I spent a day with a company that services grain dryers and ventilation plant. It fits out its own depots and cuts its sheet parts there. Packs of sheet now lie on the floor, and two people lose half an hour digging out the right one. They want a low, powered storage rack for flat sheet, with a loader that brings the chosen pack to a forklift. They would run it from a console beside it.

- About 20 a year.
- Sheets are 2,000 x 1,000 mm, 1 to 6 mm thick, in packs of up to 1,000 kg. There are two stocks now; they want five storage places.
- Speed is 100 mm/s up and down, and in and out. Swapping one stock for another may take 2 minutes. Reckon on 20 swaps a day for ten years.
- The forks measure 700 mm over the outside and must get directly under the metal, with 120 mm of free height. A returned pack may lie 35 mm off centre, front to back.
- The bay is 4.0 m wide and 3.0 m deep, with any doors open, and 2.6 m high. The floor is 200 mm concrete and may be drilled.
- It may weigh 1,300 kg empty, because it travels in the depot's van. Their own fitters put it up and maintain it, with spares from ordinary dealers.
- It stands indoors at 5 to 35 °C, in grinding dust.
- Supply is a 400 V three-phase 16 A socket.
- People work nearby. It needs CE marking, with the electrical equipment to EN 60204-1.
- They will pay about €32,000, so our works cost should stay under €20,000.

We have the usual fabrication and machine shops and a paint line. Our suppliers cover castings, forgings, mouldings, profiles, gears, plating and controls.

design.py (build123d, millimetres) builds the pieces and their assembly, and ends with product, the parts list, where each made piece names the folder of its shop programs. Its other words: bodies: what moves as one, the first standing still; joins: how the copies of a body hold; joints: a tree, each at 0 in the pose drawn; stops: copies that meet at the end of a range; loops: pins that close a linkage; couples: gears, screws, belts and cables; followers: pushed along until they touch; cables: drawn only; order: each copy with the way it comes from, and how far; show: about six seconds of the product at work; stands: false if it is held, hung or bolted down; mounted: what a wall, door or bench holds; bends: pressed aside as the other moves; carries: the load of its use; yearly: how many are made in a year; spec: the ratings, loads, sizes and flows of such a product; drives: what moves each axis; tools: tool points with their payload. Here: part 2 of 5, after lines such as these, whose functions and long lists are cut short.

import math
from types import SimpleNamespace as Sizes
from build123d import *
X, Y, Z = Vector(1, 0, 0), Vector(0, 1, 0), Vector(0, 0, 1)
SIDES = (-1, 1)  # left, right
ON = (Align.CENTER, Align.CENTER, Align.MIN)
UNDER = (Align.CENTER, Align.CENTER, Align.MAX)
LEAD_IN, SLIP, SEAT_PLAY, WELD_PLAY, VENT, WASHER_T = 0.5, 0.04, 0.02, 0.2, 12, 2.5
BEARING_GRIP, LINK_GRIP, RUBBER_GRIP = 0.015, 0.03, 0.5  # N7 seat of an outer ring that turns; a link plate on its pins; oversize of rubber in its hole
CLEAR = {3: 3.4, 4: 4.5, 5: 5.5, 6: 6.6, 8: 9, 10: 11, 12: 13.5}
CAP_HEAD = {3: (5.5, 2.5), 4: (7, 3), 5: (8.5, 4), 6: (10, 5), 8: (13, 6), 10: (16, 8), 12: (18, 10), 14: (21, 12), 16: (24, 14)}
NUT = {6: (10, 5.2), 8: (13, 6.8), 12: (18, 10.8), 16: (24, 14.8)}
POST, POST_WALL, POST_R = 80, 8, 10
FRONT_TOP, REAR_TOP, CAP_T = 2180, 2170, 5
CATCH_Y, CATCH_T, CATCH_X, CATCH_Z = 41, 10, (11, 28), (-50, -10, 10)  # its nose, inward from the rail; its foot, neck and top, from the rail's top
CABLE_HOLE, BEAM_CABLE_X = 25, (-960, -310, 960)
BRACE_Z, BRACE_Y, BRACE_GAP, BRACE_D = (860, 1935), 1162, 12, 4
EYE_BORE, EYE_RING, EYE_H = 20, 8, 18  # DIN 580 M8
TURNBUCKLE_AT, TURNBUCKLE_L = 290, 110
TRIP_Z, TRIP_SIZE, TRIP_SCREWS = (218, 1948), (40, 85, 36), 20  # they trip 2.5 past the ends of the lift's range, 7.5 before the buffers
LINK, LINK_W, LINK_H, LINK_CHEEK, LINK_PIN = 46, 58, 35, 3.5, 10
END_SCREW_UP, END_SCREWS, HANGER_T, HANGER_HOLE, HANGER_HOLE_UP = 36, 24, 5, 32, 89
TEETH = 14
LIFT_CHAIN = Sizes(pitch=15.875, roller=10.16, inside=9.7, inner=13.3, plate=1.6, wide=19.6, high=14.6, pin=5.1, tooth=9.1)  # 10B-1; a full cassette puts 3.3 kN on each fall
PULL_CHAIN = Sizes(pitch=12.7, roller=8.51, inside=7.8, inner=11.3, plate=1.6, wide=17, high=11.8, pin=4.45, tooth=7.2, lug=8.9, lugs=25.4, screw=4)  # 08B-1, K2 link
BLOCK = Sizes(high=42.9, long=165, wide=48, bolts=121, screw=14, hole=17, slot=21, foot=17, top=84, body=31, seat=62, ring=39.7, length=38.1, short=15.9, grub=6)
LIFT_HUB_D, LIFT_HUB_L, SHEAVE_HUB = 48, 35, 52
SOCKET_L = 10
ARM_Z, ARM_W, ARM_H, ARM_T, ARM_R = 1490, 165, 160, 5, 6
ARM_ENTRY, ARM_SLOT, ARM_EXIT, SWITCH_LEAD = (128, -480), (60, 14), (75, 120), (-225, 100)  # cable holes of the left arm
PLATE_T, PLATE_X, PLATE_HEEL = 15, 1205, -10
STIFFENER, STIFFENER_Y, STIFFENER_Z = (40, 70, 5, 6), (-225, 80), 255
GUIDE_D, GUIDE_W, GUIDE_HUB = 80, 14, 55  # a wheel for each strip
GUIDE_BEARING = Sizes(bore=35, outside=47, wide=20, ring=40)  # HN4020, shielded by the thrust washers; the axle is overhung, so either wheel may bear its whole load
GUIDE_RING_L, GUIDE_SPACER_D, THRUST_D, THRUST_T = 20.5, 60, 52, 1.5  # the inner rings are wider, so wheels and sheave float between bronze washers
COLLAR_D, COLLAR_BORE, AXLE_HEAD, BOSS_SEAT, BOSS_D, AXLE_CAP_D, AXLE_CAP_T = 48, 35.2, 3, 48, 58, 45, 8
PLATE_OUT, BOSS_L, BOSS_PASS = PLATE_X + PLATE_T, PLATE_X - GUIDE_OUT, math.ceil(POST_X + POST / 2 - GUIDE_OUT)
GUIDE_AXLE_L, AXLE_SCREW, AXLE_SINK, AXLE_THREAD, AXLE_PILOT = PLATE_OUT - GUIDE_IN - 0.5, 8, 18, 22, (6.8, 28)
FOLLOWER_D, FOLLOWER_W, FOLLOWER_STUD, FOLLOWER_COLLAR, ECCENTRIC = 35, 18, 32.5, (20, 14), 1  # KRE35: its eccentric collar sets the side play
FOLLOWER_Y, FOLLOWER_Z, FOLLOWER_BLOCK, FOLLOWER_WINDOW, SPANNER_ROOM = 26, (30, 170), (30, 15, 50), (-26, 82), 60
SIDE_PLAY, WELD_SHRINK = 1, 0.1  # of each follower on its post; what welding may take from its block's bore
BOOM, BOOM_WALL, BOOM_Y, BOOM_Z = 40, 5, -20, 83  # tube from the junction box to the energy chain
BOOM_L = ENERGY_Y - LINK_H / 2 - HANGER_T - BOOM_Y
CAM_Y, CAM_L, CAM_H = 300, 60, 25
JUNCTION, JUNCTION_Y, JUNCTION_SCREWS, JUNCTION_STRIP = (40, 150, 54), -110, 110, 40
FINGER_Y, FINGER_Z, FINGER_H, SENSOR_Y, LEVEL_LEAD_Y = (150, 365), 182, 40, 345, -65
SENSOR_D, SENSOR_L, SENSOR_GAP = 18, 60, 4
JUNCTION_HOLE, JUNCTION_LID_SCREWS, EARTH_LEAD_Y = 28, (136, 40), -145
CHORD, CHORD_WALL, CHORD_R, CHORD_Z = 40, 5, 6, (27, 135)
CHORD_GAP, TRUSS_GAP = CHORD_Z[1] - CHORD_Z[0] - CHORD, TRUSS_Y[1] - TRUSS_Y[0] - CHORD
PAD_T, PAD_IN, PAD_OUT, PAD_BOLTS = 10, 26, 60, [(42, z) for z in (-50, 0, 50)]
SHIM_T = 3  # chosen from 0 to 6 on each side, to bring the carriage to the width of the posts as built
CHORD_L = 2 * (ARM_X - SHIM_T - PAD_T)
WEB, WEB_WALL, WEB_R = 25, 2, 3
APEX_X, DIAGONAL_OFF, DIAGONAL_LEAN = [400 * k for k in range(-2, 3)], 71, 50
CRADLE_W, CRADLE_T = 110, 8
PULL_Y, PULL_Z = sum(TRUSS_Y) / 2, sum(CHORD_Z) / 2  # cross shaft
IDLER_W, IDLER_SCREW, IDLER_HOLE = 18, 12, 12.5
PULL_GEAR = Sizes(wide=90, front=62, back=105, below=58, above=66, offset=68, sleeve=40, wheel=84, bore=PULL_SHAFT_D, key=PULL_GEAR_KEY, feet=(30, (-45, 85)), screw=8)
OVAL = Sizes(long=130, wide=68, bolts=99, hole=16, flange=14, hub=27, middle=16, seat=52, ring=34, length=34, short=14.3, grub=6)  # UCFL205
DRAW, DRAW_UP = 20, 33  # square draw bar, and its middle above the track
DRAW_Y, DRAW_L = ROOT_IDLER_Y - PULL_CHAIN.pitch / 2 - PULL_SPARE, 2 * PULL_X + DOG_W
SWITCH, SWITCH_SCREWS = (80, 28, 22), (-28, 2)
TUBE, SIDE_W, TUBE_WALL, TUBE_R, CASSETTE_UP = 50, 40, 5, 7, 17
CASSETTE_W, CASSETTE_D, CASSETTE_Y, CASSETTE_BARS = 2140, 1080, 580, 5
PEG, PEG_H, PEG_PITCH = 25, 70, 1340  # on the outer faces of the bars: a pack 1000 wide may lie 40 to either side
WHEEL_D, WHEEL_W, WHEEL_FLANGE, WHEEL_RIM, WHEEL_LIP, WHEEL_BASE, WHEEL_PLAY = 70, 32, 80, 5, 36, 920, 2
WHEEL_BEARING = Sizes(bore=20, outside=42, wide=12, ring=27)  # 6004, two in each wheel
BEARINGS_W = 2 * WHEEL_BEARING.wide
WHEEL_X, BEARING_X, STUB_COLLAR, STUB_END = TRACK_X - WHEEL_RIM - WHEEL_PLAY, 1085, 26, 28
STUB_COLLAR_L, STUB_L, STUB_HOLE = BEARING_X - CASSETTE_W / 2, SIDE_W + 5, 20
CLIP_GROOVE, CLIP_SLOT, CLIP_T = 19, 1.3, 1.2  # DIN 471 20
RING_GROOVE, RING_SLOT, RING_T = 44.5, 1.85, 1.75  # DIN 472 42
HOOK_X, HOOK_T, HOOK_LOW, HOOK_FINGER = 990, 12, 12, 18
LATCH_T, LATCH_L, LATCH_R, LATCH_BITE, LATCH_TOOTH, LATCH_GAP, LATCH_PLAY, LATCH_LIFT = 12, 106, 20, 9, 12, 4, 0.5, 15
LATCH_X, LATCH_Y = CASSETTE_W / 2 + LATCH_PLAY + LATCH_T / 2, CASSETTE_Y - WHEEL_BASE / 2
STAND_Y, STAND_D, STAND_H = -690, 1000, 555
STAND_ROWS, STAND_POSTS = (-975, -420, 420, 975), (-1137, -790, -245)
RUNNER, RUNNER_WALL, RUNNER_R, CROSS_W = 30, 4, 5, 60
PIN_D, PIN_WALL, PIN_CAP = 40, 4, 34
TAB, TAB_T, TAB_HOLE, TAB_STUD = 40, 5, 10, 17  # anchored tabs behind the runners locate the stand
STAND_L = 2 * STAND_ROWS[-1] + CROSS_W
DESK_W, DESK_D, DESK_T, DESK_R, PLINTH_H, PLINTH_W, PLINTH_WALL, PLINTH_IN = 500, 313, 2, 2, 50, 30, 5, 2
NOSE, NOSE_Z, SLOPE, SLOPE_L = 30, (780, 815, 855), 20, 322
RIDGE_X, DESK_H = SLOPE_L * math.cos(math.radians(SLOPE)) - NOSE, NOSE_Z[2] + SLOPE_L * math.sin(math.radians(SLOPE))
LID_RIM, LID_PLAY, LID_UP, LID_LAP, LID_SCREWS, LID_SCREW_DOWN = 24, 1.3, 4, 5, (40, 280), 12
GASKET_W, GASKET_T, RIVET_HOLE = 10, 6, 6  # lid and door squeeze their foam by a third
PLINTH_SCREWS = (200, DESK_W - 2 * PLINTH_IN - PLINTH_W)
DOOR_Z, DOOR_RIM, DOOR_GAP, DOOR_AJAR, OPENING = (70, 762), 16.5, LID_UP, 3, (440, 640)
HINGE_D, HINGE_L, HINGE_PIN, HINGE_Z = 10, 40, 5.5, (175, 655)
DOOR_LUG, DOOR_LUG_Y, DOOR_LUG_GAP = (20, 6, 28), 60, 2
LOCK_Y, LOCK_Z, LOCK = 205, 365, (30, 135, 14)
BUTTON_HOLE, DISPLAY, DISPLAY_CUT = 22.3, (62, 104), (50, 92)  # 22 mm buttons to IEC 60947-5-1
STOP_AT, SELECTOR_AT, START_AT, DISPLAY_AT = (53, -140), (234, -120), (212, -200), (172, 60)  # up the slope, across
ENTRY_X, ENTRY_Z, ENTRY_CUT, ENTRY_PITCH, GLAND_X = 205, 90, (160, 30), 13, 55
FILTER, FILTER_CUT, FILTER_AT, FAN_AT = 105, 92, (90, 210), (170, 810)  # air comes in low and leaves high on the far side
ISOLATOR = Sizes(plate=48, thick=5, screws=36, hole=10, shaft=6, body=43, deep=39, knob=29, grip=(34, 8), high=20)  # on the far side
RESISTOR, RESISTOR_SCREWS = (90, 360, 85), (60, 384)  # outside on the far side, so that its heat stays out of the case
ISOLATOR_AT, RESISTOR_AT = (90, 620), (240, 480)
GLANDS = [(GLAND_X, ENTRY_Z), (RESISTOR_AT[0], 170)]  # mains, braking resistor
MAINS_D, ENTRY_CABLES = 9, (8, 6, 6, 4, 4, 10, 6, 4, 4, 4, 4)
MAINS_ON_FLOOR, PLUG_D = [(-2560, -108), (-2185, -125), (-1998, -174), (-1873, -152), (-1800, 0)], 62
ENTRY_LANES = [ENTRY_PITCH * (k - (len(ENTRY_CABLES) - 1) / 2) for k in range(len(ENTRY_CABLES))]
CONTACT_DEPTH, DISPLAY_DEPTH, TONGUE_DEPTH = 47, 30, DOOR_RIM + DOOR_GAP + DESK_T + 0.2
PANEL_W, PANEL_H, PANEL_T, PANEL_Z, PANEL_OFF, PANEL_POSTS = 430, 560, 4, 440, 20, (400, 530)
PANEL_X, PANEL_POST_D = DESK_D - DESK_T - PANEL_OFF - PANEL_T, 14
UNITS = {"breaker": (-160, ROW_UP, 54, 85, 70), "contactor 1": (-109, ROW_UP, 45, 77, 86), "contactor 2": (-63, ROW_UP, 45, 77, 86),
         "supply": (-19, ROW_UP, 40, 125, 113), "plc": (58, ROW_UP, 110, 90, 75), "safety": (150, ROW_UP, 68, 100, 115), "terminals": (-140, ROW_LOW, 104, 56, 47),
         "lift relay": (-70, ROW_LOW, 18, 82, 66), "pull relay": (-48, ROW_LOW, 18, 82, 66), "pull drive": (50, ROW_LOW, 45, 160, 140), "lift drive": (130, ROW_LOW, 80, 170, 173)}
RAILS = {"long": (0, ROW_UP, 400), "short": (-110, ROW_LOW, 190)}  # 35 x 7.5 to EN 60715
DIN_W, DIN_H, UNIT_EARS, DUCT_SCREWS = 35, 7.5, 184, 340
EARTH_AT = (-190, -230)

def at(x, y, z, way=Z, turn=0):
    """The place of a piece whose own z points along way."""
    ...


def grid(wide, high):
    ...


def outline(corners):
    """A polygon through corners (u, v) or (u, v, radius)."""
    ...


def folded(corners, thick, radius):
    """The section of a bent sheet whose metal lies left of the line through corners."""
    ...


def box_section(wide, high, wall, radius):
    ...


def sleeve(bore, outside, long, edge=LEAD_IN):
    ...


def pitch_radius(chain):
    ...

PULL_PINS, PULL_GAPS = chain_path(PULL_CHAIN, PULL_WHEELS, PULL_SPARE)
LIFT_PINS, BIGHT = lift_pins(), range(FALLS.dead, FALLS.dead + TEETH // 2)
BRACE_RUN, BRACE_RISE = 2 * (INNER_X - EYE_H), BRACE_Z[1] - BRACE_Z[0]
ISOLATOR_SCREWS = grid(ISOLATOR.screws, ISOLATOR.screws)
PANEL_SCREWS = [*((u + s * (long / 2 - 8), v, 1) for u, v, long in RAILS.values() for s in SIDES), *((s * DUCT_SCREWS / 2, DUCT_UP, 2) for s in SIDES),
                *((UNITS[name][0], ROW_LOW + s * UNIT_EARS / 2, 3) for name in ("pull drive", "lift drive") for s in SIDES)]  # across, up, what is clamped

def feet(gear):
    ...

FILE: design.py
def make_stiffener():
    with BuildPart() as tube:
        extrude(box_section(*STIFFENER), amount=STIFFENER_Y[1] - STIFFENER_Y[0])
    return tube.part


def make_guide_boss():
    """Welded into the carriage plate from the inside, flush with its outer face, and then bored to size."""
    with BuildPart() as boss:
        Cylinder(BOSS_SEAT / 2, BOSS_L + PLATE_T, align=ON)
        Cylinder(BOSS_D / 2, BOSS_L, align=ON)
        Hole(GUIDE_BEARING.bore / 2)
        ends = boss.edges().filter_by(GeomType.CIRCLE).group_by(Axis.Z)
        chamfer(ends[0] + ends[-1], LEAD_IN)
    return boss.part


def make_guide_axle():
    with BuildPart() as axle:
        Cylinder(COLLAR_D / 2, AXLE_HEAD, align=UNDER)
        Cylinder((GUIDE_BEARING.bore - SEAT_PLAY) / 2, GUIDE_AXLE_L, align=ON)
        ends = axle.edges().filter_by(GeomType.CIRCLE).group_by(Axis.Z)
        chamfer(ends[0] + ends[-1], LEAD_IN)
        with Locations((0, 0, GUIDE_AXLE_L)):
            Hole(AXLE_SCREW / 2, AXLE_THREAD)
            Hole(AXLE_PILOT[0] / 2, AXLE_PILOT[1])
    return axle.part


def make_guide_wheel():
    """The tread lies toward +z; the hub leaves room for the chain, the trunking and the top buffer."""
    with BuildPart() as wheel:
        Cylinder(GUIDE_HUB / 2, GUIDE_BEARING.wide)
        with Locations((0, 0, GUIDE_BEARING.wide / 2)):
            Cylinder(GUIDE_D / 2, GUIDE_W, align=UNDER)
        Hole((GUIDE_BEARING.outside - BEARING_GRIP) / 2)
        ends = wheel.edges().filter_by(GeomType.CIRCLE).group_by(Axis.Z)
        chamfer(ends[0] + ends[-1], LEAD_IN)
    return wheel.part


def make_guide_spacer():
    """Between the rear wheels, where the front axle has its sheave; it meets the top buffer."""
    return sleeve(COLLAR_BORE, GUIDE_SPACER_D, GUIDE_RING_L)


def make_axle_cap():
    with BuildPart() as cap:
        Cylinder(AXLE_CAP_D / 2, AXLE_CAP_T, align=ON)
        with Locations((0, 0, AXLE_CAP_T)):
            CounterSinkHole(CLEAR[AXLE_SCREW] / 2, AXLE_SINK / 2, counter_sink_angle=90)
    return cap.part


def make_follower_block():
    with BuildPart() as block:
        Box(FOLLOWER_BLOCK[0], FOLLOWER_BLOCK[2], FOLLOWER_BLOCK[1], align=UNDER)
        with Locations((0, ECCENTRIC)):
            Hole((FOLLOWER_COLLAR[0] + WELD_SHRINK) / 2)
    return block.part


def make_cable_boom():
    with BuildPart() as boom:
        extrude(box_section(BOOM, BOOM, BOOM_WALL, BOOM_WALL + 1), amount=BOOM_L)
    return boom.part


def make_chain_plate():
    """Ends the boom and takes the energy chain's moving end; the origin is that end's pin."""
    with BuildPart() as plate:
        with BuildSketch():
            with Locations((0, END_SCREW_UP - 15)):
                RectangleRounded(LINK_W + 2, HANGER_HOLE_UP + BOOM / 2 + 22 - END_SCREW_UP, 5, align=(Align.CENTER, Align.MIN))
            with Locations((0, HANGER_HOLE_UP)):
                Circle(HANGER_HOLE / 2, mode=Mode.SUBTRACT)
        extrude(amount=HANGER_T)
        with Locations(*[(s * END_SCREWS / 2, END_SCREW_UP) for s in SIDES]):
            Hole(5 / 2)
    return plate.part


def make_switch_cam():
    with BuildPart() as cam:
        Box(PLATE_T, CAM_H, CAM_L)
    return cam.part


def make_sensor_finger():
    with BuildPart() as finger:
        with BuildSketch():
            with Locations((sum(FINGER_Y) / 2 - SENSOR_Y, 0)):
                RectangleRounded(FINGER_Y[1] - FINGER_Y[0], FINGER_H, 8)
            Circle(SENSOR_D / 2 + 0.25, mode=Mode.SUBTRACT)
        extrude(amount=HANGER_T)
    return finger.part


# ---------------------------------------------------------------- lattice beam


def make_chord():
    with BuildPart() as chord:
        extrude(box_section(CHORD, CHORD, CHORD_WALL, CHORD_R), amount=CHORD_L / 2, both=True)
    return chord.part


def make_diagonal():
    with BuildPart() as diagonal:
        extrude(box_section(WEB, WEB, WEB_WALL, WEB_R), amount=2 * CHORD_GAP, both=True)
        Box(6 * CHORD_GAP, 2 * WEB, CHORD_GAP, rotation=(0, -DIAGONAL_LEAN, 0), mode=Mode.INTERSECT)  # mitred to lie between the chords
    return diagonal.part


def make_strut():
    with BuildPart() as strut:
        extrude(box_section(WEB, WEB, WEB_WALL, WEB_R), amount=CHORD_GAP / 2, both=True)
    return strut.part


def make_lattice_tie():
    with BuildPart() as tie:
        extrude(box_section(WEB, WEB, WEB_WALL, WEB_R), amount=TRUSS_GAP / 2, both=True)
    return tie.part


def pad_plate(thick):
    with BuildPart() as pad:
        with BuildSketch():
            with Locations(((PAD_OUT - PAD_IN) / 2, 0)):
                RectangleRounded(PAD_IN + PAD_OUT, ARM_H - 2, 4)
            with Locations(*PAD_BOLTS):
                Circle(CLEAR[10] / 2, mode=Mode.SUBTRACT)
            with Locations(*[(0, z - PULL_Z) for z in CHORD_Z]):
                Circle(VENT / 2, mode=Mode.SUBTRACT)
        extrude(amount=thick)
    return pad.part


def make_lattice_pad():
    return pad_plate(PAD_T)


def make_lattice_shim():
    return pad_plate(SHIM_T)


def make_reducer_cradle():
    with BuildPart() as cradle:
        with BuildSketch():
            Rectangle(CRADLE_W, TRUSS_GAP)
            with Locations(*feet(PULL_GEAR)):
                Circle(CLEAR[8] / 2, mode=Mode.SUBTRACT)
        extrude(amount=CRADLE_T)
    return cradle.part


# ---------------------------------------------------------------- cassette and stand


def make_cassette_bar():
    with BuildPart() as bar:
        extrude(box_section(TUBE, TUBE, TUBE_WALL, TUBE_R), amount=CASSETTE_W / 2 - SIDE_W, both=True)
    return bar.part


def make_cassette_side():
    with BuildPart() as member:
        extrude(box_section(SIDE_W, TUBE, TUBE_WALL, TUBE_R), amount=CASSETTE_D / 2, both=True)
        with Locations(*[at(0, WHEEL_D / 2 - CASSETTE_UP - TUBE / 2, s * WHEEL_BASE / 2, X) for s in SIDES]):
            Hole(STUB_HOLE / 2)
    return member.part


def make_peg():
    with BuildPart() as peg:
        Box(PEG, PEG, TUBE + PEG_H, align=ON)
    return peg.part


def make_hook():
    """Open below, for the draw bar; the origin is the bar's middle."""
    root, half = CASSETTE_Y - CASSETTE_D / 2 - DRAW_Y, DRAW / 2 + 1
    low, top, nose = HOOK_LOW - DRAW_UP, CASSETTE_UP + TUBE - DRAW_UP, half + HOOK_FINGER
    with BuildPart() as hook:
        extrude(outline([(root, top - TUBE_R), (nose, top, 12), (-nose, top, 12), (-nose, low, 3), (-half - 5, low), (-half, low + 6), (-half, half + 5, 2), (half, half + 5, 2),
                         (half, low + 6), (half + 5, low), (nose, low), (root, CASSETTE_UP + TUBE_R - DRAW_UP)]), amount=HOOK_T / 2, both=True)
    return hook.part


def make_latch():
    """Swings on a front axle's collar, between side and wheel. Its weight drops the notch over the rail's catch, and a pull draws it tighter; the dog lifts it clear once the draw bar is 20 deep in the hooks."""
    top = CATCH_Z[2] - WHEEL_D / 2
    low, (front, back) = top - LATCH_BITE, (CATCH_Y - LATCH_Y + s * (CATCH_T / 2 + LATCH_GAP) for s in SIDES)
    with BuildPart() as latch:
        with BuildSketch():
            add(outline([(0, LATCH_R), (-LATCH_L, -4, 8), (-LATCH_L, low, 3), (front, low), (front, top, 2), (back, top, 2), (back, low), (back + LATCH_TOOTH, low), (0, -LATCH_R)]))
            Circle(LATCH_R)
            with Locations((0, -LATCH_PLAY / 2)):  # it hangs on the collar
                Circle((STUB_COLLAR + LATCH_PLAY) / 2, mode=Mode.SUBTRACT)
        extrude(amount=LATCH_T / 2, both=True)
    return latch.part


def make_stub_axle():
    """z = 0 is the bearings' shoulder; the long end is welded in the cassette's side."""
    with BuildPart() as axle:
        Cylinder(STUB_COLLAR / 2, STUB_COLLAR_L, align=UNDER)
        Cylinder((STUB_HOLE - WELD_PLAY) / 2, STUB_COLLAR_L + STUB_L, align=UNDER)
        Cylinder((WHEEL_BEARING.bore - SEAT_PLAY) / 2, STUB_END, align=ON)
        ends = axle.edges().filter_by(GeomType.CIRCLE).group_by(Axis.Z)
        chamfer(ends[0] + ends[-1], LEAD_IN)
        with Locations((0, 0, BEARINGS_W)):
            add(sleeve(CLIP_GROOVE, STUB_COLLAR, CLIP_SLOT, 0), mode=Mode.SUBTRACT)
    return axle.part


def make_cassette_wheel():
    with BuildPart() as wheel:
        Cylinder(WHEEL_FLANGE / 2, WHEEL_RIM, align=ON)
        Cylinder(WHEEL_D / 2, WHEEL_W, align=ON)
        with Locations((0, 0, WHEEL_W)):
            CounterBoreHole(WHEEL_LIP / 2, (WHEEL_BEARING.outside - BEARING_GRIP) / 2, WHEEL_X + WHEEL_W - BEARING_X)
        ends = wheel.edges().filter_by(GeomType.CIRCLE).group_by(Axis.Z)
        chamfer(ends[0] + ends[-1], LEAD_IN)
        with Locations((0, 0, BEARING_X + BEARINGS_W - WHEEL_X)):
            Cylinder(RING_GROOVE / 2, RING_SLOT, align=ON, mode=Mode.SUBTRACT)
    return wheel.part


def make_stand_runner():
    with BuildPart() as runner:
        extrude(box_section(RUNNER, RUNNER, RUNNER_WALL, RUNNER_R), amount=STAND_L / 2, both=True)
    return runner.part


def make_stand_tab():
    with BuildPart() as tab:
        with BuildSketch():
            RectangleRounded(TAB, TAB, 3)
        extrude(amount=TAB_T)
        Hole(TAB_HOLE / 2)
    return tab.part


def make_stand_member():
    with BuildPart() as member:
        extrude(box_section(CROSS_W, RUNNER, RUNNER_WALL, RUNNER_R), amount=STAND_D / 2, both=True)
        with Locations(*[at(0, RUNNER / 2, STAND_Y - y, Y) for y in STAND_POSTS]):
            Hole(VENT / 2, RUNNER_WALL)  # vents the capped post
    return member.part


def make_stand_post():
    return sleeve(PIN_D - 2 * PIN_WALL, PIN_D, STAND_H - 2 * RUNNER - CAP_T, 0)


def make_stand_cap():
    with BuildPart() as cap:
        Cylinder(PIN_CAP / 2, CAP_T, align=ON)
    return cap.part


# ---------------------------------------------------------------- console


def make_console_near_side():
    with BuildPart() as side:
        extrude(outline([(0, PLINTH_H), (DESK_D, PLINTH_H), (DESK_D, DESK_H, DESK_R + DESK_T), (RIDGE_X, DESK_H), (-NOSE, NOSE_Z[2]),
                         (-NOSE, NOSE_Z[1], DESK_R + DESK_T), (0, NOSE_Z[0], DESK_R)]), amount=DESK_T / 2, both=True)
        with Locations(Pos(-NOSE, NOSE_Z[2]) * Rot(0, 0, SLOPE)):
            with Locations(*[(u, -LID_SCREW_DOWN) for u in LID_SCREWS]):
                Hole(RIVET_HOLE / 2)
    return side.part


def make_console_far_side():
    with BuildPart() as side:
        add(make_console_near_side())
        with BuildSketch():
            with Locations((ENTRY_X, ENTRY_Z)):
                RectangleRounded(*ENTRY_CUT, 3)
            with Locations(*GLANDS):
                Circle(20.5 / 2)  # M20 glands
            with Locations(ISOLATOR_AT):
                Circle(ISOLATOR.hole / 2)
                with Locations(*ISOLATOR_SCREWS):
                    Circle(CLEAR[4] / 2)
            with Locations(RESISTOR_AT):
                with Locations(*grid(*RESISTOR_SCREWS)):
                    Circle(RIVET_HOLE / 2)
            with Locations(FILTER_AT, FAN_AT):
                Rectangle(FILTER_CUT, FILTER_CUT)
        extrude(amount=DESK_T, both=True, mode=Mode.SUBTRACT)
    return side.part


def make_console_front():
    with BuildPart() as front:
        with BuildSketch(Plane.XZ):
            add(folded([(-NOSE, NOSE_Z[2]), (-NOSE, NOSE_Z[1]), (0, NOSE_Z[0]), (0, PLINTH_H)], DESK_T, DESK_R))
        extrude(amount=DESK_W / 2 - DESK_T, both=True)
        with BuildSketch(Plane.YZ):
            with Locations((0, sum(DOOR_Z) / 2)):
                RectangleRounded(*OPENING, 8)
        extrude(amount=DESK_T, mode=Mode.SUBTRACT)
    return front.part


def make_console_back():
    with BuildPart() as back:
        with BuildSketch(Plane.XZ):
            add(folded([(DESK_D, PLINTH_H), (DESK_D, DESK_H), (RIDGE_X, DESK_H)], DESK_T, DESK_R))
        extrude(amount=DESK_W / 2 - DESK_T, both=True)
    return back.part


def make_console_floor():
    with BuildPart() as floor:
        Box(DESK_D - 2 * DESK_T, DESK_W - 2 * DESK_T, DESK_T, align=ON)
        with Locations(*grid(*PLINTH_SCREWS)):
            Hole(CLEAR[5] / 2)
    return floor.part


def plinth_tube(long):
    """Along z, mitred at both ends; the long face is +x."""
    with BuildPart() as tube:
        extrude(box_section(PLINTH_W, PLINTH_H, PLINTH_WALL, PLINTH_WALL + 1), amount=long / 2, both=True)
        for s in SIDES:
            split(bisect_by=Plane((PLINTH_W / 2, 0, s * long / 2), z_dir=(1, 0, -s)))
    return tube.part


def make_plinth_front():
    return plinth_tube(DESK_W - 2 * PLINTH_IN)


def make_plinth_side():
    with BuildPart() as tube:
        add(plinth_tube(DESK_D - 2 * PLINTH_IN))
        with Locations(*[at(0, PLINTH_H / 2, s * PLINTH_SCREWS[0] / 2, Y) for s in SIDES]):
            Hole(5 / 2, PLINTH_WALL)
    return tube.part


def make_console_lid():
    """x runs up the slope, z = 0 is the underside."""
    half = DESK_W / 2 + LID_PLAY + DESK_T
    with BuildPart() as lid:
        with BuildSketch(Plane.YZ.offset(-LID_LAP)):
            add(folded([(half, -LID_RIM), (half, DESK_T), (-half, DESK_T), (-half, -LID_RIM)], DESK_T, DESK_R))
        extrude(amount=SLOPE_L + 2 * LID_LAP)
        with BuildSketch():
            with Locations(STOP_AT, SELECTOR_AT, START_AT):
                Circle(BUTTON_HOLE / 2)
            with Locations(DISPLAY_AT):
                Rectangle(*DISPLAY_CUT)
        extrude(amount=DESK_T, mode=Mode.SUBTRACT)
        with Locations(*[at(u, 0, -LID_SCREW_DOWN - LID_UP, Y) for u in LID_SCREWS]):
            Hole(CLEAR[4] / 2)
    return lid.part


def make_console_door():
    """A tray whose outer face is z = 0, with its rim toward +z."""
    wide, high, bend = DESK_W / 2, (DOOR_Z[1] - DOOR_Z[0]) / 2, DESK_R + DESK_T
    with BuildPart() as door:
        for plane, half, long in ((Plane.XZ, wide, high), (Plane.YZ, high, wide)):
            with BuildSketch(plane):
                add(folded([(-half, DOOR_RIM), (-half, 0), (half, 0), (half, DOOR_RIM)], DESK_T, DESK_R))
            extrude(amount=long - bend, both=True)  # the corners are welded shut, but drawn open
        with Locations((LOCK_Y, LOCK_Z - sum(DOOR_Z) / 2)):
            Hole(BUTTON_HOLE / 2)
    return door.part


def make_door_lug():
    """Reaches under the opening's upper edge, so that the shut door can't be lifted off its hinges."""
    with BuildPart() as lug:
        Box(*DOOR_LUG, align=ON)
    return lug.part


def make_mounting_panel():
    """z = 0 is the face that carries the switchgear."""
    with BuildPart() as panel:
        with BuildSketch():
            RectangleRounded(PANEL_W, PANEL_H, 5)
        extrude(amount=-PANEL_T)
        with Locations(*grid(*PANEL_POSTS)):
            Hole(CLEAR[6] / 2)
        with Locations(EARTH_AT):
            Hole(6 / 2)
        with Locations(*[(u, v) for u, v, _ in PANEL_SCREWS]):
            Hole(4 / 2)
    return panel.part


def make_panel_post():
    with BuildPart() as post:
        Cylinder(PANEL_POST_D / 2, PANEL_OFF, align=ON)
        Hole(6 / 2)
    return post.part


# ---------------------------------------------------------------- bought: fasteners


def hexagon(across):
    with BuildSketch() as sketch:
        RegularPolygon(across / 2, 6, major_radius=False)
    return sketch.sketch


def make_cap_screw(d, long):
    head, key = CAP_HEAD[d]
    with BuildPart() as screw:
        Cylinder(head / 2, d, align=ON)
        Cylinder(d / 2, long, align=UNDER)
        extrude(Pos(0, 0, d) * hexagon(key), amount=-0.55 * d, mode=Mode.SUBTRACT)
    return screw.part


def make_button_screw(d, long):
    with BuildPart() as screw:
        Cone(0.95 * d, 0.5 * d, 0.55 * d, align=ON)
        Cylinder(d / 2, long, align=UNDER)
        extrude(Pos(0, 0, 0.55 * d) * hexagon(d / 2 + 0.5), amount=-0.35 * d, mode=Mode.SUBTRACT)
    return screw.part


def make_sunk_screw(d, long):
    with BuildPart() as screw:
        Cone(d / 2, 1.12 * d, 0.62 * d, align=UNDER)
        Cylinder(d / 2, long, align=UNDER)
        extrude(hexagon(d / 2 + 0.5), amount=-0.4 * d, mode=Mode.SUBTRACT)
    return screw.part


def make_set_screw(d, long):
    with BuildPart() as screw:
        Cylinder(d / 2, long, align=UNDER)
        extrude(hexagon(d / 2), amount=-d / 2, mode=Mode.SUBTRACT)
    return screw.part


def make_nut(d, across, high):
    with BuildPart() as nut:
        extrude(hexagon(across), amount=high)
        Hole(d / 2)
    return nut.part


def make_lock_nut(d):
    across, high = NUT[d]
    with BuildPart() as nut:
        extrude(hexagon(across), amount=high)
        with Locations((0, 0, high)):
            Cone(0.47 * across, 0.4 * across, 0.3 * d, align=ON)  # holds the nylon ring
        Hole(d / 2)
    return nut.part


def make_key(key):
    with BuildPart() as part:
        with BuildSketch(Plane.YZ):
            SlotOverall(key[3], key[0], rotation=90)
        extrude(amount=key[1])
    return part.part


def make_circlip():
    with BuildPart() as clip:
        with BuildSketch():
            Circle(CLIP_GROOVE / 2 + 2.6)
            with Locations((0, -CLIP_GROOVE / 2 - 1.5)):
                RectangleRounded(11.6, 5, 1.5)
                Rectangle(3.6, 8, mode=Mode.SUBTRACT)
            Circle(CLIP_GROOVE / 2, mode=Mode.SUBTRACT)
        extrude(amount=CLIP_T)
    return clip.part


def make_bore_circlip():
    with BuildPart() as clip:
        with BuildSketch():
            Circle(RING_GROOVE / 2)
            Circle(RING_GROOVE / 2 - 4.1, mode=Mode.SUBTRACT)
            with Locations((0, 4.5 - RING_GROOVE / 2)):
                RectangleRounded(17, 5, 1.5)
                Rectangle(7.1, 10, mode=Mode.SUBTRACT)
        extrude(amount=RING_T)
    return clip.part


def make_rivet_nut():
    """M4, as set: its collar is folded behind the sheet."""
    with BuildPart() as nut:
        Cylinder(9 / 2, 1, align=ON)
        Cylinder(RIVET_HOLE / 2, 8.7, align=UNDER)
        with Locations((0, 0, -DESK_T)):
            Cylinder(8 / 2, 1.2, align=UNDER)
        Hole(4 / 2)
    return nut.part


def make_weld_stud():
    with BuildPart() as stud:
        Cylinder(7.5 / 2, 1, align=ON)
        Cylinder(6 / 2, 12, align=ON)
    return stud.part


def make_ring_terminal():
    with BuildPart() as terminal:
        with BuildSketch():
            Circle(12 / 2)
            Rectangle(14, 4.8, align=(Align.MIN, Align.CENTER))
            Circle(6.4 / 2, mode=Mode.SUBTRACT)
        extrude(amount=1)
        with Locations(at(12.2, 0, 3, X)):
            Cylinder(5.6 / 2, 6.8, align=ON)  # crimp barrel
    return terminal.part


def make_stud(d, long):
    with BuildPart() as stud:
        Cylinder(d / 2, long, align=UNDER)
    return stud.part


def make_floor_anchor(d, grip, high):
    with BuildPart() as anchor:
        Cylinder(d / 2, high, align=ON)  # only what stands above the concrete is drawn
        with Locations((0, 0, grip)):
            Cylinder(NUT[d][0] * 5 / 8, d / 5, align=ON)
        extrude(Pos(0, 0, grip + d / 5) * hexagon(NUT[d][0]), amount=NUT[d][1])
    return anchor.part


def make_eye_bolt():
    with BuildPart() as bolt:
        with Locations(at(0, 0, EYE_H, X)):
            Torus((EYE_BORE + EYE_RING) / 2, EYE_RING / 2 - 0.1)
        Cylinder(EYE_BORE / 2, 6, align=ON)
        Cylinder(8 / 2, 13, align=UNDER)
    return bolt.part


def make_brace():
    """Wire rope along x from one eye bolt's middle to the other's, with a link at each end and a turnbuckle."""
    long, loop = math.hypot(BRACE_RUN, BRACE_RISE), 10
    first = EYE_BORE / 2 - BRACE_D / 2 + loop
    with BuildPart() as brace:
        with Locations((first, 0), (long - first, 0)):
            Torus(loop, BRACE_D / 2, rotation=(0, 0, 90))
        with Locations(at(first + loop, 0, 0, X), at(long - first - loop, 0, 0, -X)):
            Cylinder(BRACE_D, 25, align=ON)  # swaged ferrules
        with Locations(at(long / 2, 0, 0, X)):
            Cylinder(BRACE_D / 2, long - 2 * (first + loop + 10))
        with BuildSketch(Plane.XZ):
            with Locations((TURNBUCKLE_AT, 0)):
                SlotOverall(TURNBUCKLE_L, 20)
                SlotOverall(TURNBUCKLE_L - 26, 10, mode=Mode.SUBTRACT)
        extrude(amount=BRACE_D, both=True)
    return brace.part


def make_buffer(d, high, stud, stud_long):
    with BuildPart() as buffer:
        Cylinder(d / 2, high, align=ON)
        fillet(buffer.edges().sort_by(Axis.Z)[-1], 3)
        Cylinder(stud / 2, stud_long, align=UNDER)
    return buffer.part


def make_cable_bush():
    with BuildPart() as bush:
        Cylinder(CABLE_HOLE / 2 + 2, 1.5, align=ON)
        Cylinder((CABLE_HOLE + RUBBER_GRIP) / 2, POST_WALL + 1, align=UNDER)
        Hole(CABLE_HOLE / 2 - 1)
    return bush.part


def make_slot_grommet():
    with BuildPart() as grommet:
        for grow, high, mode in ((4, -1.5, Mode.ADD), (RUBBER_GRIP, ARM_T + 1, Mode.ADD), (-3, 2 * ARM_T, Mode.SUBTRACT)):
            with BuildSketch():
                SlotOverall(ARM_SLOT[0] + grow, ARM_SLOT[1] + grow, rotation=90)
            extrude(amount=high, both=mode == Mode.SUBTRACT, mode=mode)
    return grommet.part


def make_box_grommet(leads):
    """Grips each cable where it enters the junction box."""
    with BuildPart() as grommet:
        Cylinder(JUNCTION_HOLE / 2 + 2, 3, align=ON)
        Cylinder((JUNCTION_HOLE + RUBBER_GRIP) / 2, 4, align=UNDER)
        for d, x, z in leads:
            with Locations((x, z)):
                Hole(d / 2)
    return grommet.part


# ---------------------------------------------------------------- bought: chains, bearings and drives


def roller_chain(chain, pins, wanted):
    """The wanted links of a chain, inner and outer in turn; both ends are inner links, for a connecting link's pins."""
    ends = [(s * chain.pitch / 2, 0) for s in SIDES]
    with BuildPart() as inner:
        with BuildSketch(Plane.XY.offset(chain.inside / 2)):
            SlotCenterToCenter(chain.pitch, chain.high)
        extrude(amount=(chain.inner - chain.inside) / 2)
        mirror(about=Plane.XY)
        with Locations(*ends):
            Cylinder(chain.roller / 2, chain.inside)
    with BuildPart() as last:
        add(inner.part)
        with Locations(*ends):
            Hole(chain.pin / 2)
    with BuildPart() as outer:
        with BuildSketch(Plane.XY.offset(chain.inner / 2)):
            SlotCenterToCenter(chain.pitch, chain.high - 1)
        extrude(amount=chain.plate)
        with BuildSketch(Plane.XY.offset(chain.inner / 2)):
            with Locations(*ends):
                Circle(chain.pin / 2)
        extrude(amount=(chain.wide - chain.inner) / 2)
        mirror(about=Plane.XY)
    places = [Location((p + q) / 2, (0, 0, math.degrees(math.atan2(q.Y - p.Y, q.X - p.X)))) for p, q in zip(pins, pins[1:])]
    links = [last if k in (0, len(places) - 1) else outer if k % 2 else inner for k in range(len(places))]
    return Part(Compound([solid.moved(places[k]) for k in wanted for solid in links[k].part.solids()]).wrapped)


def lug_screws(chain):
    return [at(x, chain.lug - chain.plate, z, -Y) for x, z in grid(chain.pitch, chain.lugs)]


def make_lug_link(chain):
    """Connecting link with a bent lug on each side, toward +y."""
    with BuildPart() as link:
        with Locations((0, 0, chain.inner / 2 + 0.15)):
            with Locations((0, (chain.lug - chain.high / 2) / 2)):
                Box(1.7 * chain.pitch, chain.lug + chain.high / 2, chain.plate, align=ON)
            with Locations((0, chain.lug - chain.plate / 2)):
                Box(1.7 * chain.pitch, chain.plate, (1.38 * chain.lugs - chain.inner) / 2, align=ON)
        with GridLocations(chain.pitch, 0, 2, 1):
            Cylinder(chain.pin / 2, chain.wide / 2, align=ON)
        mirror(about=Plane.XY)
        with Locations(*lug_screws(chain)):
            Hole(CLEAR[chain.screw] / 2)
    return link.part


def make_lift_chain():
    """From the sheave up over the sprocket, to the tail screw."""
    return roller_chain(LIFT_CHAIN, LIFT_PINS, range(BIGHT.stop, len(LIFT_PINS) - 1))


def make_lift_chain_dead_fall():
    """The links of the same chain that hang still from the anchor bolt; the sheave rolls on them as on a rack."""
    return roller_chain(LIFT_CHAIN, LIFT_PINS, range(BIGHT.start))

def make_lift_chain_bight():
    """The links of the same chain that lie in the sheave's teeth, and go with it."""
    return roller_chain(LIFT_CHAIN, LIFT_PINS, BIGHT)


def make_link_plate():
    """The loose plate of a lift chain's connecting link; its two cotters are left out"""
    with BuildPart() as plate:
        with BuildSketch(Plane.XY.offset(LIFT_CHAIN.inner / 2 + 0.15)):
            SlotCenterToCenter(LIFT_CHAIN.pitch, LIFT_CHAIN.high - 1)
            with GridLocations(LIFT_CHAIN.pitch, 0, 2, 1):
                Circle((LIFT_CHAIN.pin - LINK_GRIP) / 2, mode=Mode.SUBTRACT)
        extrude(amount=LIFT_CHAIN.plate)
    return plate.part


def make_connecting_link():
    with BuildPart() as link:
        with BuildSketch(Plane.XY.offset(-LIFT_CHAIN.inner / 2 - 0.15)):
            SlotCenterToCenter(LIFT_CHAIN.pitch, LIFT_CHAIN.high - 1)
        extrude(amount=-LIFT_CHAIN.plate)
        with GridLocations(LIFT_CHAIN.pitch, 0, 2, 1):
            Cylinder(LIFT_CHAIN.pin / 2, LIFT_CHAIN.wide)
    return link.part


def make_extractor_chain():
    return roller_chain(PULL_CHAIN, PULL_PINS[1:] + PULL_PINS[:1], range(len(PULL_PINS) - 1))


def teeth(chain):
    """A sprocket's outline, with a tooth gap toward +x."""
    r, seat, half = pitch_radius(chain), 0.51 * chain.roller, math.radians(60)
    x, y = r - seat * math.cos(half), seat * math.sin(half)
    tip = (x + 0.75 * chain.roller * math.sin(half), y + 0.75 * chain.roller * math.cos(half))
    with BuildSketch() as gap:
        with BuildLine():
            ThreePointArc((x, y), (r - seat, 0), (x, -y))
            Polyline((x, -y), (tip[0], -tip[1]), tip, (x, y))
        make_face()
    with BuildSketch() as wheel:
        Circle(r + 0.35 * chain.roller)
        with PolarLocations(0, TEETH):
            add(gap.sketch, mode=Mode.SUBTRACT)
    return wheel.sketch


def keyed_bore(d, wide, deep):
    with BuildSketch() as bore:
        Circle(d / 2)
        Rectangle(d / 2 + deep, wide, align=(Align.MIN, Align.CENTER))
    return bore.sketch


def make_sprocket(chain, bore, key, hub, long):
    with BuildPart() as sprocket:
        extrude(teeth(chain), amount=chain.tooth / 2, both=True)
        Cylinder(hub / 2, long - chain.tooth / 2, align=ON)
        extrude(keyed_bore(bore, key[0], key[1] - key[2] + 0.3), amount=long, both=True, mode=Mode.SUBTRACT)
        with Locations(at(-hub / 2, 0, long / 2, -X)):
            Hole((key[0] - 2) / 2, hub / 2)  # set screw
    return sprocket.part


def make_lift_sheave():
    with BuildPart() as sheave:
        extrude(teeth(LIFT_CHAIN), amount=LIFT_CHAIN.tooth / 2, both=True)
        Cylinder(SHEAVE_HUB / 2, GUIDE_BEARING.wide)
        Hole((GUIDE_BEARING.outside - BEARING_GRIP) / 2)
    return sheave.part


def make_idler(chain, bore):
    """Idler sprocket, with the outer ring of its ball bearing."""
    with BuildPart() as idler:
        extrude(teeth(chain), amount=chain.tooth / 2, both=True)
        Cylinder(bore / 2 + 12, IDLER_W - 1)
        Hole(bore / 2 + 4.05)
    return idler.part


def make_idler_ring(bore):
    with BuildPart() as ring:
        Cylinder(bore / 2 + 4, IDLER_W)
        Hole(bore / 2)
    return ring.part


def make_inner_ring(bearing):
    return sleeve(bearing.bore, bearing.ring, bearing.wide, 0)


def make_outer_ring(bearing):
    """With its seals, which lie a little deep."""
    with BuildPart() as ring:
        add(sleeve(bearing.ring + 0.1, bearing.outside, bearing.wide, 0))
        with Locations((0, 0, 0), (0, 0, bearing.wide)):
            Cylinder(bearing.outside / 2 - 3.5, 0.6, mode=Mode.SUBTRACT)
    return ring.part


def make_needle_ring(bore, outside, wide):
    with BuildPart() as ring:
        Cylinder(outside / 2, wide)
        Hole(bore / 2)
    return ring.part


def make_pillow_block():
    """The shaft lies along z, the foot toward -y."""
    hub = BLOCK.top - BLOCK.high
    with BuildPart() as block:
        with BuildSketch(Plane.XZ.offset(BLOCK.high)):
            RectangleRounded(BLOCK.long, BLOCK.wide, 14)
            with GridLocations(BLOCK.bolts, 0, 2, 1):
                SlotOverall(BLOCK.slot, BLOCK.hole, mode=Mode.SUBTRACT)
        extrude(amount=-BLOCK.foot)
        with BuildSketch():
            Circle(hub)
            add(outline([(-hub - 3, 5 - BLOCK.high), (hub + 3, 5 - BLOCK.high), (hub, 0), (-hub, 0)]))
        extrude(amount=BLOCK.body / 2, both=True)
        Cylinder(3, hub + 7, rotation=(-90, 40, 0), align=ON)  # grease nipple
        with Locations((0, 0, BLOCK.body / 2), (0, 0, -BLOCK.body / 2)):
            Cylinder(BLOCK.seat / 2 - 2, 13, mode=Mode.SUBTRACT)
        Hole(BLOCK.ring / 2 + 0.05)
    return block.part


def make_flange_bearing():
    with BuildPart() as unit:
        end = (OVAL.long - OVAL.bolts) / 2
        lean = math.asin((OVAL.wide / 2 - end) / (OVAL.bolts / 2))
        flank = [(OVAL.wide / 2 * math.cos(lean), OVAL.wide / 2 * math.sin(lean)), (end * math.cos(lean), OVAL.bolts / 2 + end * math.sin(lean))]
        with BuildSketch():
            Circle(OVAL.wide / 2)
            with PolarLocations(0, 2):
                add(outline(flank + [(-u, v) for u, v in flank[::-1]]))
            with GridLocations(0, OVAL.bolts, 1, 2):
                Circle(end)
                Circle(OVAL.hole / 2, mode=Mode.SUBTRACT)
        extrude(amount=OVAL.flange)
        Cylinder(OVAL.wide / 2 - 2, OVAL.hub, align=ON)
        with Locations((0, 0, OVAL.hub)):
            CounterBoreHole(OVAL.ring / 2 + 0.05, OVAL.seat / 2 - 2, 3)
    return unit.part


def grub_screw(unit, bore):
    return at(0, -bore / 2 - unit.grub, unit.length - unit.short - unit.grub / 2 - 0.7, -Y)


def make_insert_ring(unit, bore):
    """The long inner ring of a housed bearing, which its grub screw locks to the shaft."""
    with BuildPart() as ring:
        with Locations((0, 0, -unit.short)):
            add(sleeve(bore, unit.ring, unit.length))
        with Locations(grub_screw(unit, bore)):
            Hole(unit.grub / 2, unit.grub + 2)
    return ring.part


def make_follower_stud():
    with BuildPart() as stud:
        Cylinder(16 / 2, FOLLOWER_STUD, align=UNDER)
        with Locations((0, ECCENTRIC)):
            Cylinder((FOLLOWER_COLLAR[0] - SLIP) / 2, FOLLOWER_COLLAR[1], align=UNDER)
        Cylinder(26 / 2, FOLLOWER_W + 2, align=ON)
        extrude(Pos(0, 0, FOLLOWER_W + 2) * hexagon(8), amount=-6, mode=Mode.SUBTRACT)
    return stud.part


def make_follower_roller():
    return sleeve(26.1, FOLLOWER_D, FOLLOWER_W)


def motor_bolts(motor):
    return grid(motor.bolts / math.sqrt(2), motor.bolts / math.sqrt(2))


def input_gear(gear):
    return 2 * gear.offset - gear.wheel - 0.4


def make_reducer_housing(gear, motor):
    """Parallel-shaft reducer: the hollow shaft lies along z, the motor bolts to -z at x = offset, the foot is toward -y."""
    with BuildPart() as housing:
        extrude(outline([(-gear.front, -gear.below, 4), (gear.back, -gear.below, 4), (gear.back, gear.above, 15), (-gear.front, gear.above, 10)]), amount=gear.wide / 2, both=True)
        Cylinder(gear.sleeve / 2 + 15, gear.wide + 8)  # bearing covers, with the lip seals
        Cylinder(gear.wheel / 2 + 2, gear.wide / 2 + 0.4, mode=Mode.SUBTRACT)
        Hole(gear.sleeve / 2 + 0.05)
        with Locations((gear.offset, 0)):
            Cylinder(input_gear(gear) / 2 + 2, gear.wide / 2 + 0.4, mode=Mode.SUBTRACT)
            Cylinder(motor.shaft + 0.05, gear.wide - 8, mode=Mode.SUBTRACT)
        with Locations(at(gear.offset, 0, -gear.wide / 2, -Z)):
            Hole(motor.spigot / 2, 5)
            with Locations(*motor_bolts(motor)):
                Hole(motor.screw / 2, 2 * motor.screw + 2)
        with Locations(*[at(v, -gear.below, u, -Y) for u, v in feet(gear)]):
            Hole(gear.screw / 2, 2 * gear.screw)
    return housing.part


def make_reducer_output(gear):
    with BuildPart() as output:
        Cylinder(gear.sleeve / 2, gear.wide + 16)
        Cylinder(gear.wheel / 2, gear.wide / 2)
        extrude(keyed_bore(gear.bore, gear.key[0], gear.key[1] - gear.key[2] + 0.3), amount=gear.wide, both=True, mode=Mode.SUBTRACT)
    return output.part


def make_reducer_input(gear, motor):
    with BuildPart() as pinion:
        Cylinder(motor.shaft, gear.wide - 12)
        Cylinder(input_gear(gear) / 2, gear.wide / 2)
        extrude(keyed_bore(motor.shaft, motor.key, 2.3), amount=gear.wide, both=True, mode=Mode.SUBTRACT)
    return pinion.part


def make_motor_stator(motor):
    """The flange's face is z = 0, the body lies toward -z."""
    with BuildPart() as stator:
        with BuildSketch():
            RectangleRounded(motor.square, motor.square, motor.square / 15)
        extrude(amount=-motor.body)
        relief = motor.square - motor.bolts / math.sqrt(2) + 2 * motor.screw
        with BuildSketch(Plane.XY.offset(-motor.flange)):
            with Locations(*grid(motor.square, motor.square)):
                RectangleRounded(relief, relief, motor.screw)
        extrude(amount=-motor.body, mode=Mode.SUBTRACT)
        Cylinder(motor.spigot / 2 - 0.02, 3, align=ON)
        with Locations(*motor_bolts(motor)):
            Hole(CLEAR[motor.screw] / 2)
        with Locations((0, 0, -motor.body / 2)):
            Cylinder(motor.square / 4 + 0.5, motor.body - 40, mode=Mode.SUBTRACT)
        Hole(motor.shaft / 2 + 0.05)
    return stator.part


def make_motor_rotor(motor):
    with BuildPart() as rotor:
        Cylinder(motor.shaft / 2, motor.end, align=ON)
        Cylinder(motor.shaft / 2, motor.body + motor.brake[1] + motor.encoder[1] / 2, align=UNDER)
        with Locations((motor.shaft / 2, 0, 0.6 * motor.end)):
            Box(4, motor.key, 0.6 * motor.end)
        with Locations((0, 0, -motor.body / 2)):
            Cylinder(motor.square / 4, motor.body - 41)  # magnets
        with Locations((0, 0, -motor.body - 10)):
            Cylinder(motor.brake[0] / 2 - 10, 8)  # brake disc
    return rotor.part


def make_motor_brake(motor):
    with BuildPart() as brake:
        with Locations((0, 0, -motor.body)):
            Cylinder(motor.brake[0] / 2, motor.brake[1], align=UNDER)
            fillet(brake.edges().sort_by(Axis.Z)[0], motor.brake[0] / 30)
            CounterBoreHole(motor.shaft / 2 + 0.5, motor.brake[0] / 2 - 8, 14.3)
    return brake.part


def make_motor_encoder(motor):
    """The encoder's cap, with the sockets of the power and the feedback cable."""
    with BuildPart() as cap:
        with Locations((0, 0, -motor.body - motor.brake[1])):
            Cylinder(motor.encoder[0] / 2, motor.encoder[1], align=UNDER)
            fillet(cap.edges().sort_by(Axis.Z)[0], motor.encoder[0] / 12)
            with GridLocations(0, motor.encoder[0] * 0.4, 1, 2):
                Cylinder(motor.encoder[0] / 8, motor.encoder[1] + SOCKET_L, align=UNDER)
            Hole(motor.shaft / 2 + 0.5, motor.encoder[1] / 2 + 1)
    return cap.part


def make_energy_link(eye, stud):
    """A link from the pin at the origin to the next on x; an end bracket has a flange in place of one pair of cheeks."""
    outer, inner, middle = LINK_W / 2 - LINK_CHEEK, LINK_W / 2 - 2 * LINK_CHEEK - 0.3, LINK - LINK_H - 1
    with BuildPart() as link:
        with Locations((LINK / 2, 0, inner)):
            Box(middle, LINK_H, LINK_W / 2 - inner, align=ON)
        for x, z, wanted in ((0, outer, eye), (LINK, inner, stud)):
            if wanted:
                with Locations((x, 0, z)):
                    Cylinder(LINK_H / 2, LINK_CHEEK, align=ON)
                with Locations((x / 2 + LINK / 4, 0, z)):
                    Box(LINK / 2, LINK_H, LINK_CHEEK, align=ON)
        if stud:
            with Locations((LINK, 0, inner)):
                Cylinder(LINK_PIN / 2, LINK_W / 2 - inner, align=ON)
        if eye:
            Hole(LINK_PIN / 2 + 0.1)
        if eye and stud:
            with Locations(*[(LINK / 2, s * (LINK_H - LINK_CHEEK) / 2) for s in SIDES]):
                Box(18, LINK_CHEEK, inner + 1, align=ON)  # rungs
        else:
            screw = END_SCREW_UP if eye else LINK - END_SCREW_UP
            with Locations((screw, (LINK_CHEEK - LINK_H) / 2)):
                Box(30, LINK_CHEEK, LINK_W / 2, align=ON)
            with Locations(at(screw, 0, END_SCREWS / 2, Y)):
                Hole(CLEAR[5] / 2)
        mirror(about=Plane.XY)
    return link.part


# ---------------------------------------------------------------- bought: sensors and electrics


def make_barrel_sensor():
    with BuildPart() as sensor:
        Cylinder(SENSOR_D / 2, SENSOR_L - 12, align=ON)
        Cylinder(12 / 2, SENSOR_L, align=ON)  # M12 plug
    return sensor.part


def make_end_switch():
    with BuildPart() as switch:
        Box(*SWITCH, align=ON)
        fillet(switch.edges().filter_by(Axis.X), 3)
        with Locations(*[(x, 0, SWITCH[2]) for x in SWITCH_SCREWS]):
            CounterBoreHole(CLEAR[4] / 2, 4, 1)
    return switch.part


def make_overtravel_switch():
    with BuildPart() as switch:
        Box(TRIP_SIZE[0], TRIP_SIZE[2], TRIP_SIZE[1], align=ON)
        fillet(switch.edges().filter_by(Axis.Z), 4)
        with GridLocations(0, TRIP_SCREWS, 1, 2):
            Hole(5 / 2, 10)
    return switch.part


def make_junction_box():
    deep, long, high = JUNCTION
    with BuildPart() as box:
        with BuildSketch():
            RectangleRounded(long, high, 5)
        extrude(amount=deep - 2)
        with BuildSketch(Plane.XY.offset(3)):
            RectangleRounded(long - 5, high - 5, 2.5)
        extrude(amount=deep, mode=Mode.SUBTRACT)
        with Locations(at(0, 0, BOOM / 2, X)):
            Hole(JUNCTION_HOLE / 2)
        with Locations(*[at(y - JUNCTION_Y, -high / 2, BOOM / 2, -Y) for y in (LEVEL_LEAD_Y, EARTH_LEAD_Y)]):
            Hole(4.5 / 2, 3)  # pierced membranes
        Box(JUNCTION_STRIP, high - 14, deep - 6, align=ON)  # terminals
        with GridLocations(JUNCTION_SCREWS, 0, 2, 1):
            Hole(CLEAR[5] / 2)
        with Locations(*grid(*JUNCTION_LID_SCREWS)):
            Cylinder(5, deep - 2, align=ON)
            with Locations((0, 0, deep - 2)):
                Hole(4 / 2, 10)
    return box.part


def make_junction_lid():
    with BuildPart() as lid:
        with BuildSketch():
            RectangleRounded(*JUNCTION[1:], 5)
        extrude(amount=2)
        with Locations(*grid(*JUNCTION_LID_SCREWS)):
            Hole(CLEAR[4] / 2)
    return lid.part


def make_gasket(long, wide):
    """Foam tape at its free thickness; z = 0 is its sticky face."""
    with BuildPart() as gasket:
        Box(long, wide, GASKET_T, align=UNDER)
        Box(long - 2 * GASKET_W, wide - 2 * GASKET_W, GASKET_T, align=UNDER, mode=Mode.SUBTRACT)
    return gasket.part


def make_air_filter():
    """Louvred frame that clips into the wall, whose face is z = 0."""
    body = FILTER_CUT - 0.6
    with BuildPart() as frame:
        with BuildSketch():
            RectangleRounded(FILTER, FILTER, 4)
            with GridLocations(0, 7, 1, 12):
                Rectangle(body - 6, 4, mode=Mode.SUBTRACT)
        extrude(amount=4)
        extrude(box_section(body, body, 1.5, 2), amount=-14)
        with Locations(*[(0, s * body / 2, -DESK_T) for s in SIDES]):
            Box(14, 1.8, 1.5, align=UNDER)  # catches
    return frame.part


def make_filter_fan():
    with BuildPart() as fan:
        add(make_air_filter())
        with BuildSketch(Plane.XY.offset(-14)):
            RectangleRounded(FILTER_CUT - 0.6, FILTER_CUT - 0.6, 2)
            Circle(77 / 2, mode=Mode.SUBTRACT)
            Circle(32 / 2)
            with PolarLocations(0, 2, 45, 180):
                Rectangle(80, 3)
        extrude(amount=-25)
    return fan.part


def make_button_body():
    """Collar and M22 barrel of a panel button; the panel's face is z = 0."""
    with BuildPart() as body:
        Cylinder(29.5 / 2, 9, align=ON)
        chamfer(body.edges().sort_by(Axis.Z)[-1], 1.2)
        Cylinder(22 / 2, 20, align=UNDER)
        with Locations((0, 0, -16)):
            add(sleeve(21, 23, 2, 0), mode=Mode.SUBTRACT)  # for the contact holder's catch
        with Locations((0, 0, 9)):
            Hole(18.2 / 2, 14)
    return body.part


def make_contact_block():
    with BuildPart() as block:
        with Locations((0, 0, -14)):
            Box(30, 30, 10, align=UNDER)
            with GridLocations(0, 11, 1, 2):
                Box(38, 10, CONTACT_DEPTH - 14, align=UNDER)
            Hole(22.1 / 2, 6)
            with GridLocations(23.1, 0, 2, 1):
                Box(2, 5, 2, align=UNDER)  # catches
    return block.part


def make_stop_head():
    with BuildPart() as head:
        with Locations((0, 0, 16)):
            Cylinder(32 / 2, 16, align=ON)
        fillet(head.edges().sort_by(Axis.Z)[-1], 8)
        Cylinder(18 / 2, 16, align=ON)
    return head.part


def make_selector_knob():
    with BuildPart() as knob:
        with Locations((0, 0, -5)):
            Cylinder(18 / 2, 15, align=ON)
        with BuildSketch(Plane.XY.offset(9.3)):
            RectangleRounded(28, 10, 4)
        extrude(amount=18)
    return knob.part


def make_start_cap():
    with BuildPart() as cap:
        Cylinder(18 / 2, 9, align=ON)
    return cap.part


def make_display_case():
    with BuildPart() as case:
        with BuildSketch():
            RectangleRounded(*DISPLAY, 3)
            Rectangle(DISPLAY[0] - 22, DISPLAY[1] - 22, mode=Mode.SUBTRACT)
        extrude(amount=4)
        Box(DISPLAY_CUT[0] - 0.4, DISPLAY_CUT[1] - 0.4, DISPLAY_DEPTH, align=UNDER)
        with Locations((0, 0, -DESK_T)):
            Box(12, DISPLAY_CUT[1] + 1, 1.5, align=UNDER)  # spring catches behind the lid
    return case.part


def make_display_screen():
    with BuildPart() as screen:
        Box(DISPLAY[0] - 22, DISPLAY[1] - 22, 3.5, align=ON)
    return screen.part


def make_lock_housing():
    """Escutcheon of the door's handle, on an M22 barrel."""
    with BuildPart() as housing:
        with BuildSketch():
            with Locations((0, LOCK[1] / 2 - 40)):
                RectangleRounded(LOCK[0], LOCK[1], 8)
        extrude(amount=LOCK[2] / 2)
        Cylinder(22 / 2, 18, align=UNDER)
        Hole(12.1 / 2)
    return housing.part


def make_lock_handle():
    """Handle, key and spindle."""
    with BuildPart() as handle:
        with BuildSketch(Plane.XY.offset(LOCK[2] / 2 + 0.2)):
            with Locations((0, (LOCK[1] - 55) / 2)):
                SlotCenterToCenter(LOCK[1] - 55, 22, rotation=90)
        extrude(amount=LOCK[2] / 2 + 3)
        with Locations((0, 0, LOCK[2])):
            Cylinder(12 / 2, LOCK[2] + TONGUE_DEPTH, align=UNDER)
            Box(8, 8, LOCK[2] + TONGUE_DEPTH + 2.7, align=UNDER)
        with Locations(at(0, 0, -TONGUE_DEPTH - 3, -Z)):
            Hole(5 / 2, 10)
        with Locations(at(0, 0, LOCK[2] + 13, X)):
            Cylinder(12, 2.5)
    return handle.part


def make_lock_tongue():
    with BuildPart() as tongue:
        with BuildSketch(Plane.XY.offset(-TONGUE_DEPTH)):
            with Locations((0, -11)):
                SlotCenterToCenter(22, 18, rotation=90)
            Rectangle(8.1, 8.1, mode=Mode.SUBTRACT)
        extrude(amount=-3)
    return tongue.part


def make_hinge_half(side):
    """The lower half (-1) carries the pin."""
    with BuildPart() as half:
        Cylinder(HINGE_D / 2, HINGE_L / 2, align=ON if side > 0 else UNDER)
        fillet(half.edges().sort_by(Axis.Z)[-1 if side > 0 else 0], 3.6)
        with Locations((-side * 4, HINGE_D / 4)):
            Box(8, HINGE_D / 2, HINGE_L / 2 - 4, align=ON if side > 0 else UNDER)  # welding lug
        Cylinder(HINGE_PIN / 2 + 0.1 * (side > 0), 13 + side, align=ON, mode=Mode.SUBTRACT if side > 0 else Mode.ADD)
    return half.part


def make_gland():
    with BuildPart() as gland:
        Cylinder(24 / 2, 27, align=ON)
        fillet(gland.edges().sort_by(Axis.Z)[-1], 5)
        extrude(hexagon(25), amount=6.5)
        Cylinder(20 / 2, 9, align=UNDER)
        Hole(MAINS_D / 2)
    return gland.part


def make_mains_plug():
    with BuildPart() as plug:
        Cone(PLUG_D / 4, PLUG_D / 2 - 4, 40, align=ON)
        with Locations((0, 0, 40)):
            Cylinder(PLUG_D / 2, 85, align=ON)
        with Locations((0, 0, 125)):
            Hole(PLUG_D / 2 - 3, 37)
            with PolarLocations(15, 5):
                Cylinder(2.5, 37, align=UNDER)
    return plug.part


def make_entry_plate():
    with BuildPart() as plate:
        with BuildSketch():
            RectangleRounded(ENTRY_CUT[0] + 12, ENTRY_CUT[1] + 12, 6)
        extrude(amount=5)
        with BuildSketch():
            RectangleRounded(ENTRY_CUT[0] + RUBBER_GRIP, ENTRY_CUT[1] + RUBBER_GRIP, 3)
        extrude(amount=-6)
        for x, d in zip(ENTRY_LANES, ENTRY_CABLES):
            with Locations((x, 0)):
                Hole(d / 2)
    return plate.part


def make_din_rail(name):
    long = RAILS[name][2]
    half = [(0, 0), (13.5, 0), (13.5, DIN_H - 1), (DIN_W / 2, DIN_H - 1), (DIN_W / 2, DIN_H), (12.5, DIN_H), (12.5, 1), (0, 1)]
    with BuildPart() as rail:
        with BuildSketch(Plane.YZ):
            add(outline(half[1:-1] + [(-u, v) for u, v in half[-2:0:-1]]))
        extrude(amount=long / 2, both=True)
        with GridLocations(long - 16, 0, 2, 1):
            Hole(CLEAR[4] / 2)
    return rail.part


def make_rail_unit(name, poles):
    """Switchgear that clips on the 35 mm rail: a stepped case with a row of terminal screws above and below."""
    wide, high, deep = UNITS[name][2:]
    with BuildPart() as unit:
        with Locations((0, 0, DIN_H - 3)):
            Box(wide, high, deep - 10, align=ON)
            Box(wide, high - 32, deep, align=ON)
            Box(wide, DIN_W - 4, 3, align=ON, mode=Mode.SUBTRACT)
        with Locations((0, 0, DIN_H)):
            Box(wide, DIN_W, 1, align=UNDER, mode=Mode.SUBTRACT)
        with Locations((0, 0, DIN_H + deep - 13)):
            with GridLocations(wide / poles, high - 16, poles, 2):
                Hole(min(3, wide / poles / 3), 4)
    return unit.part
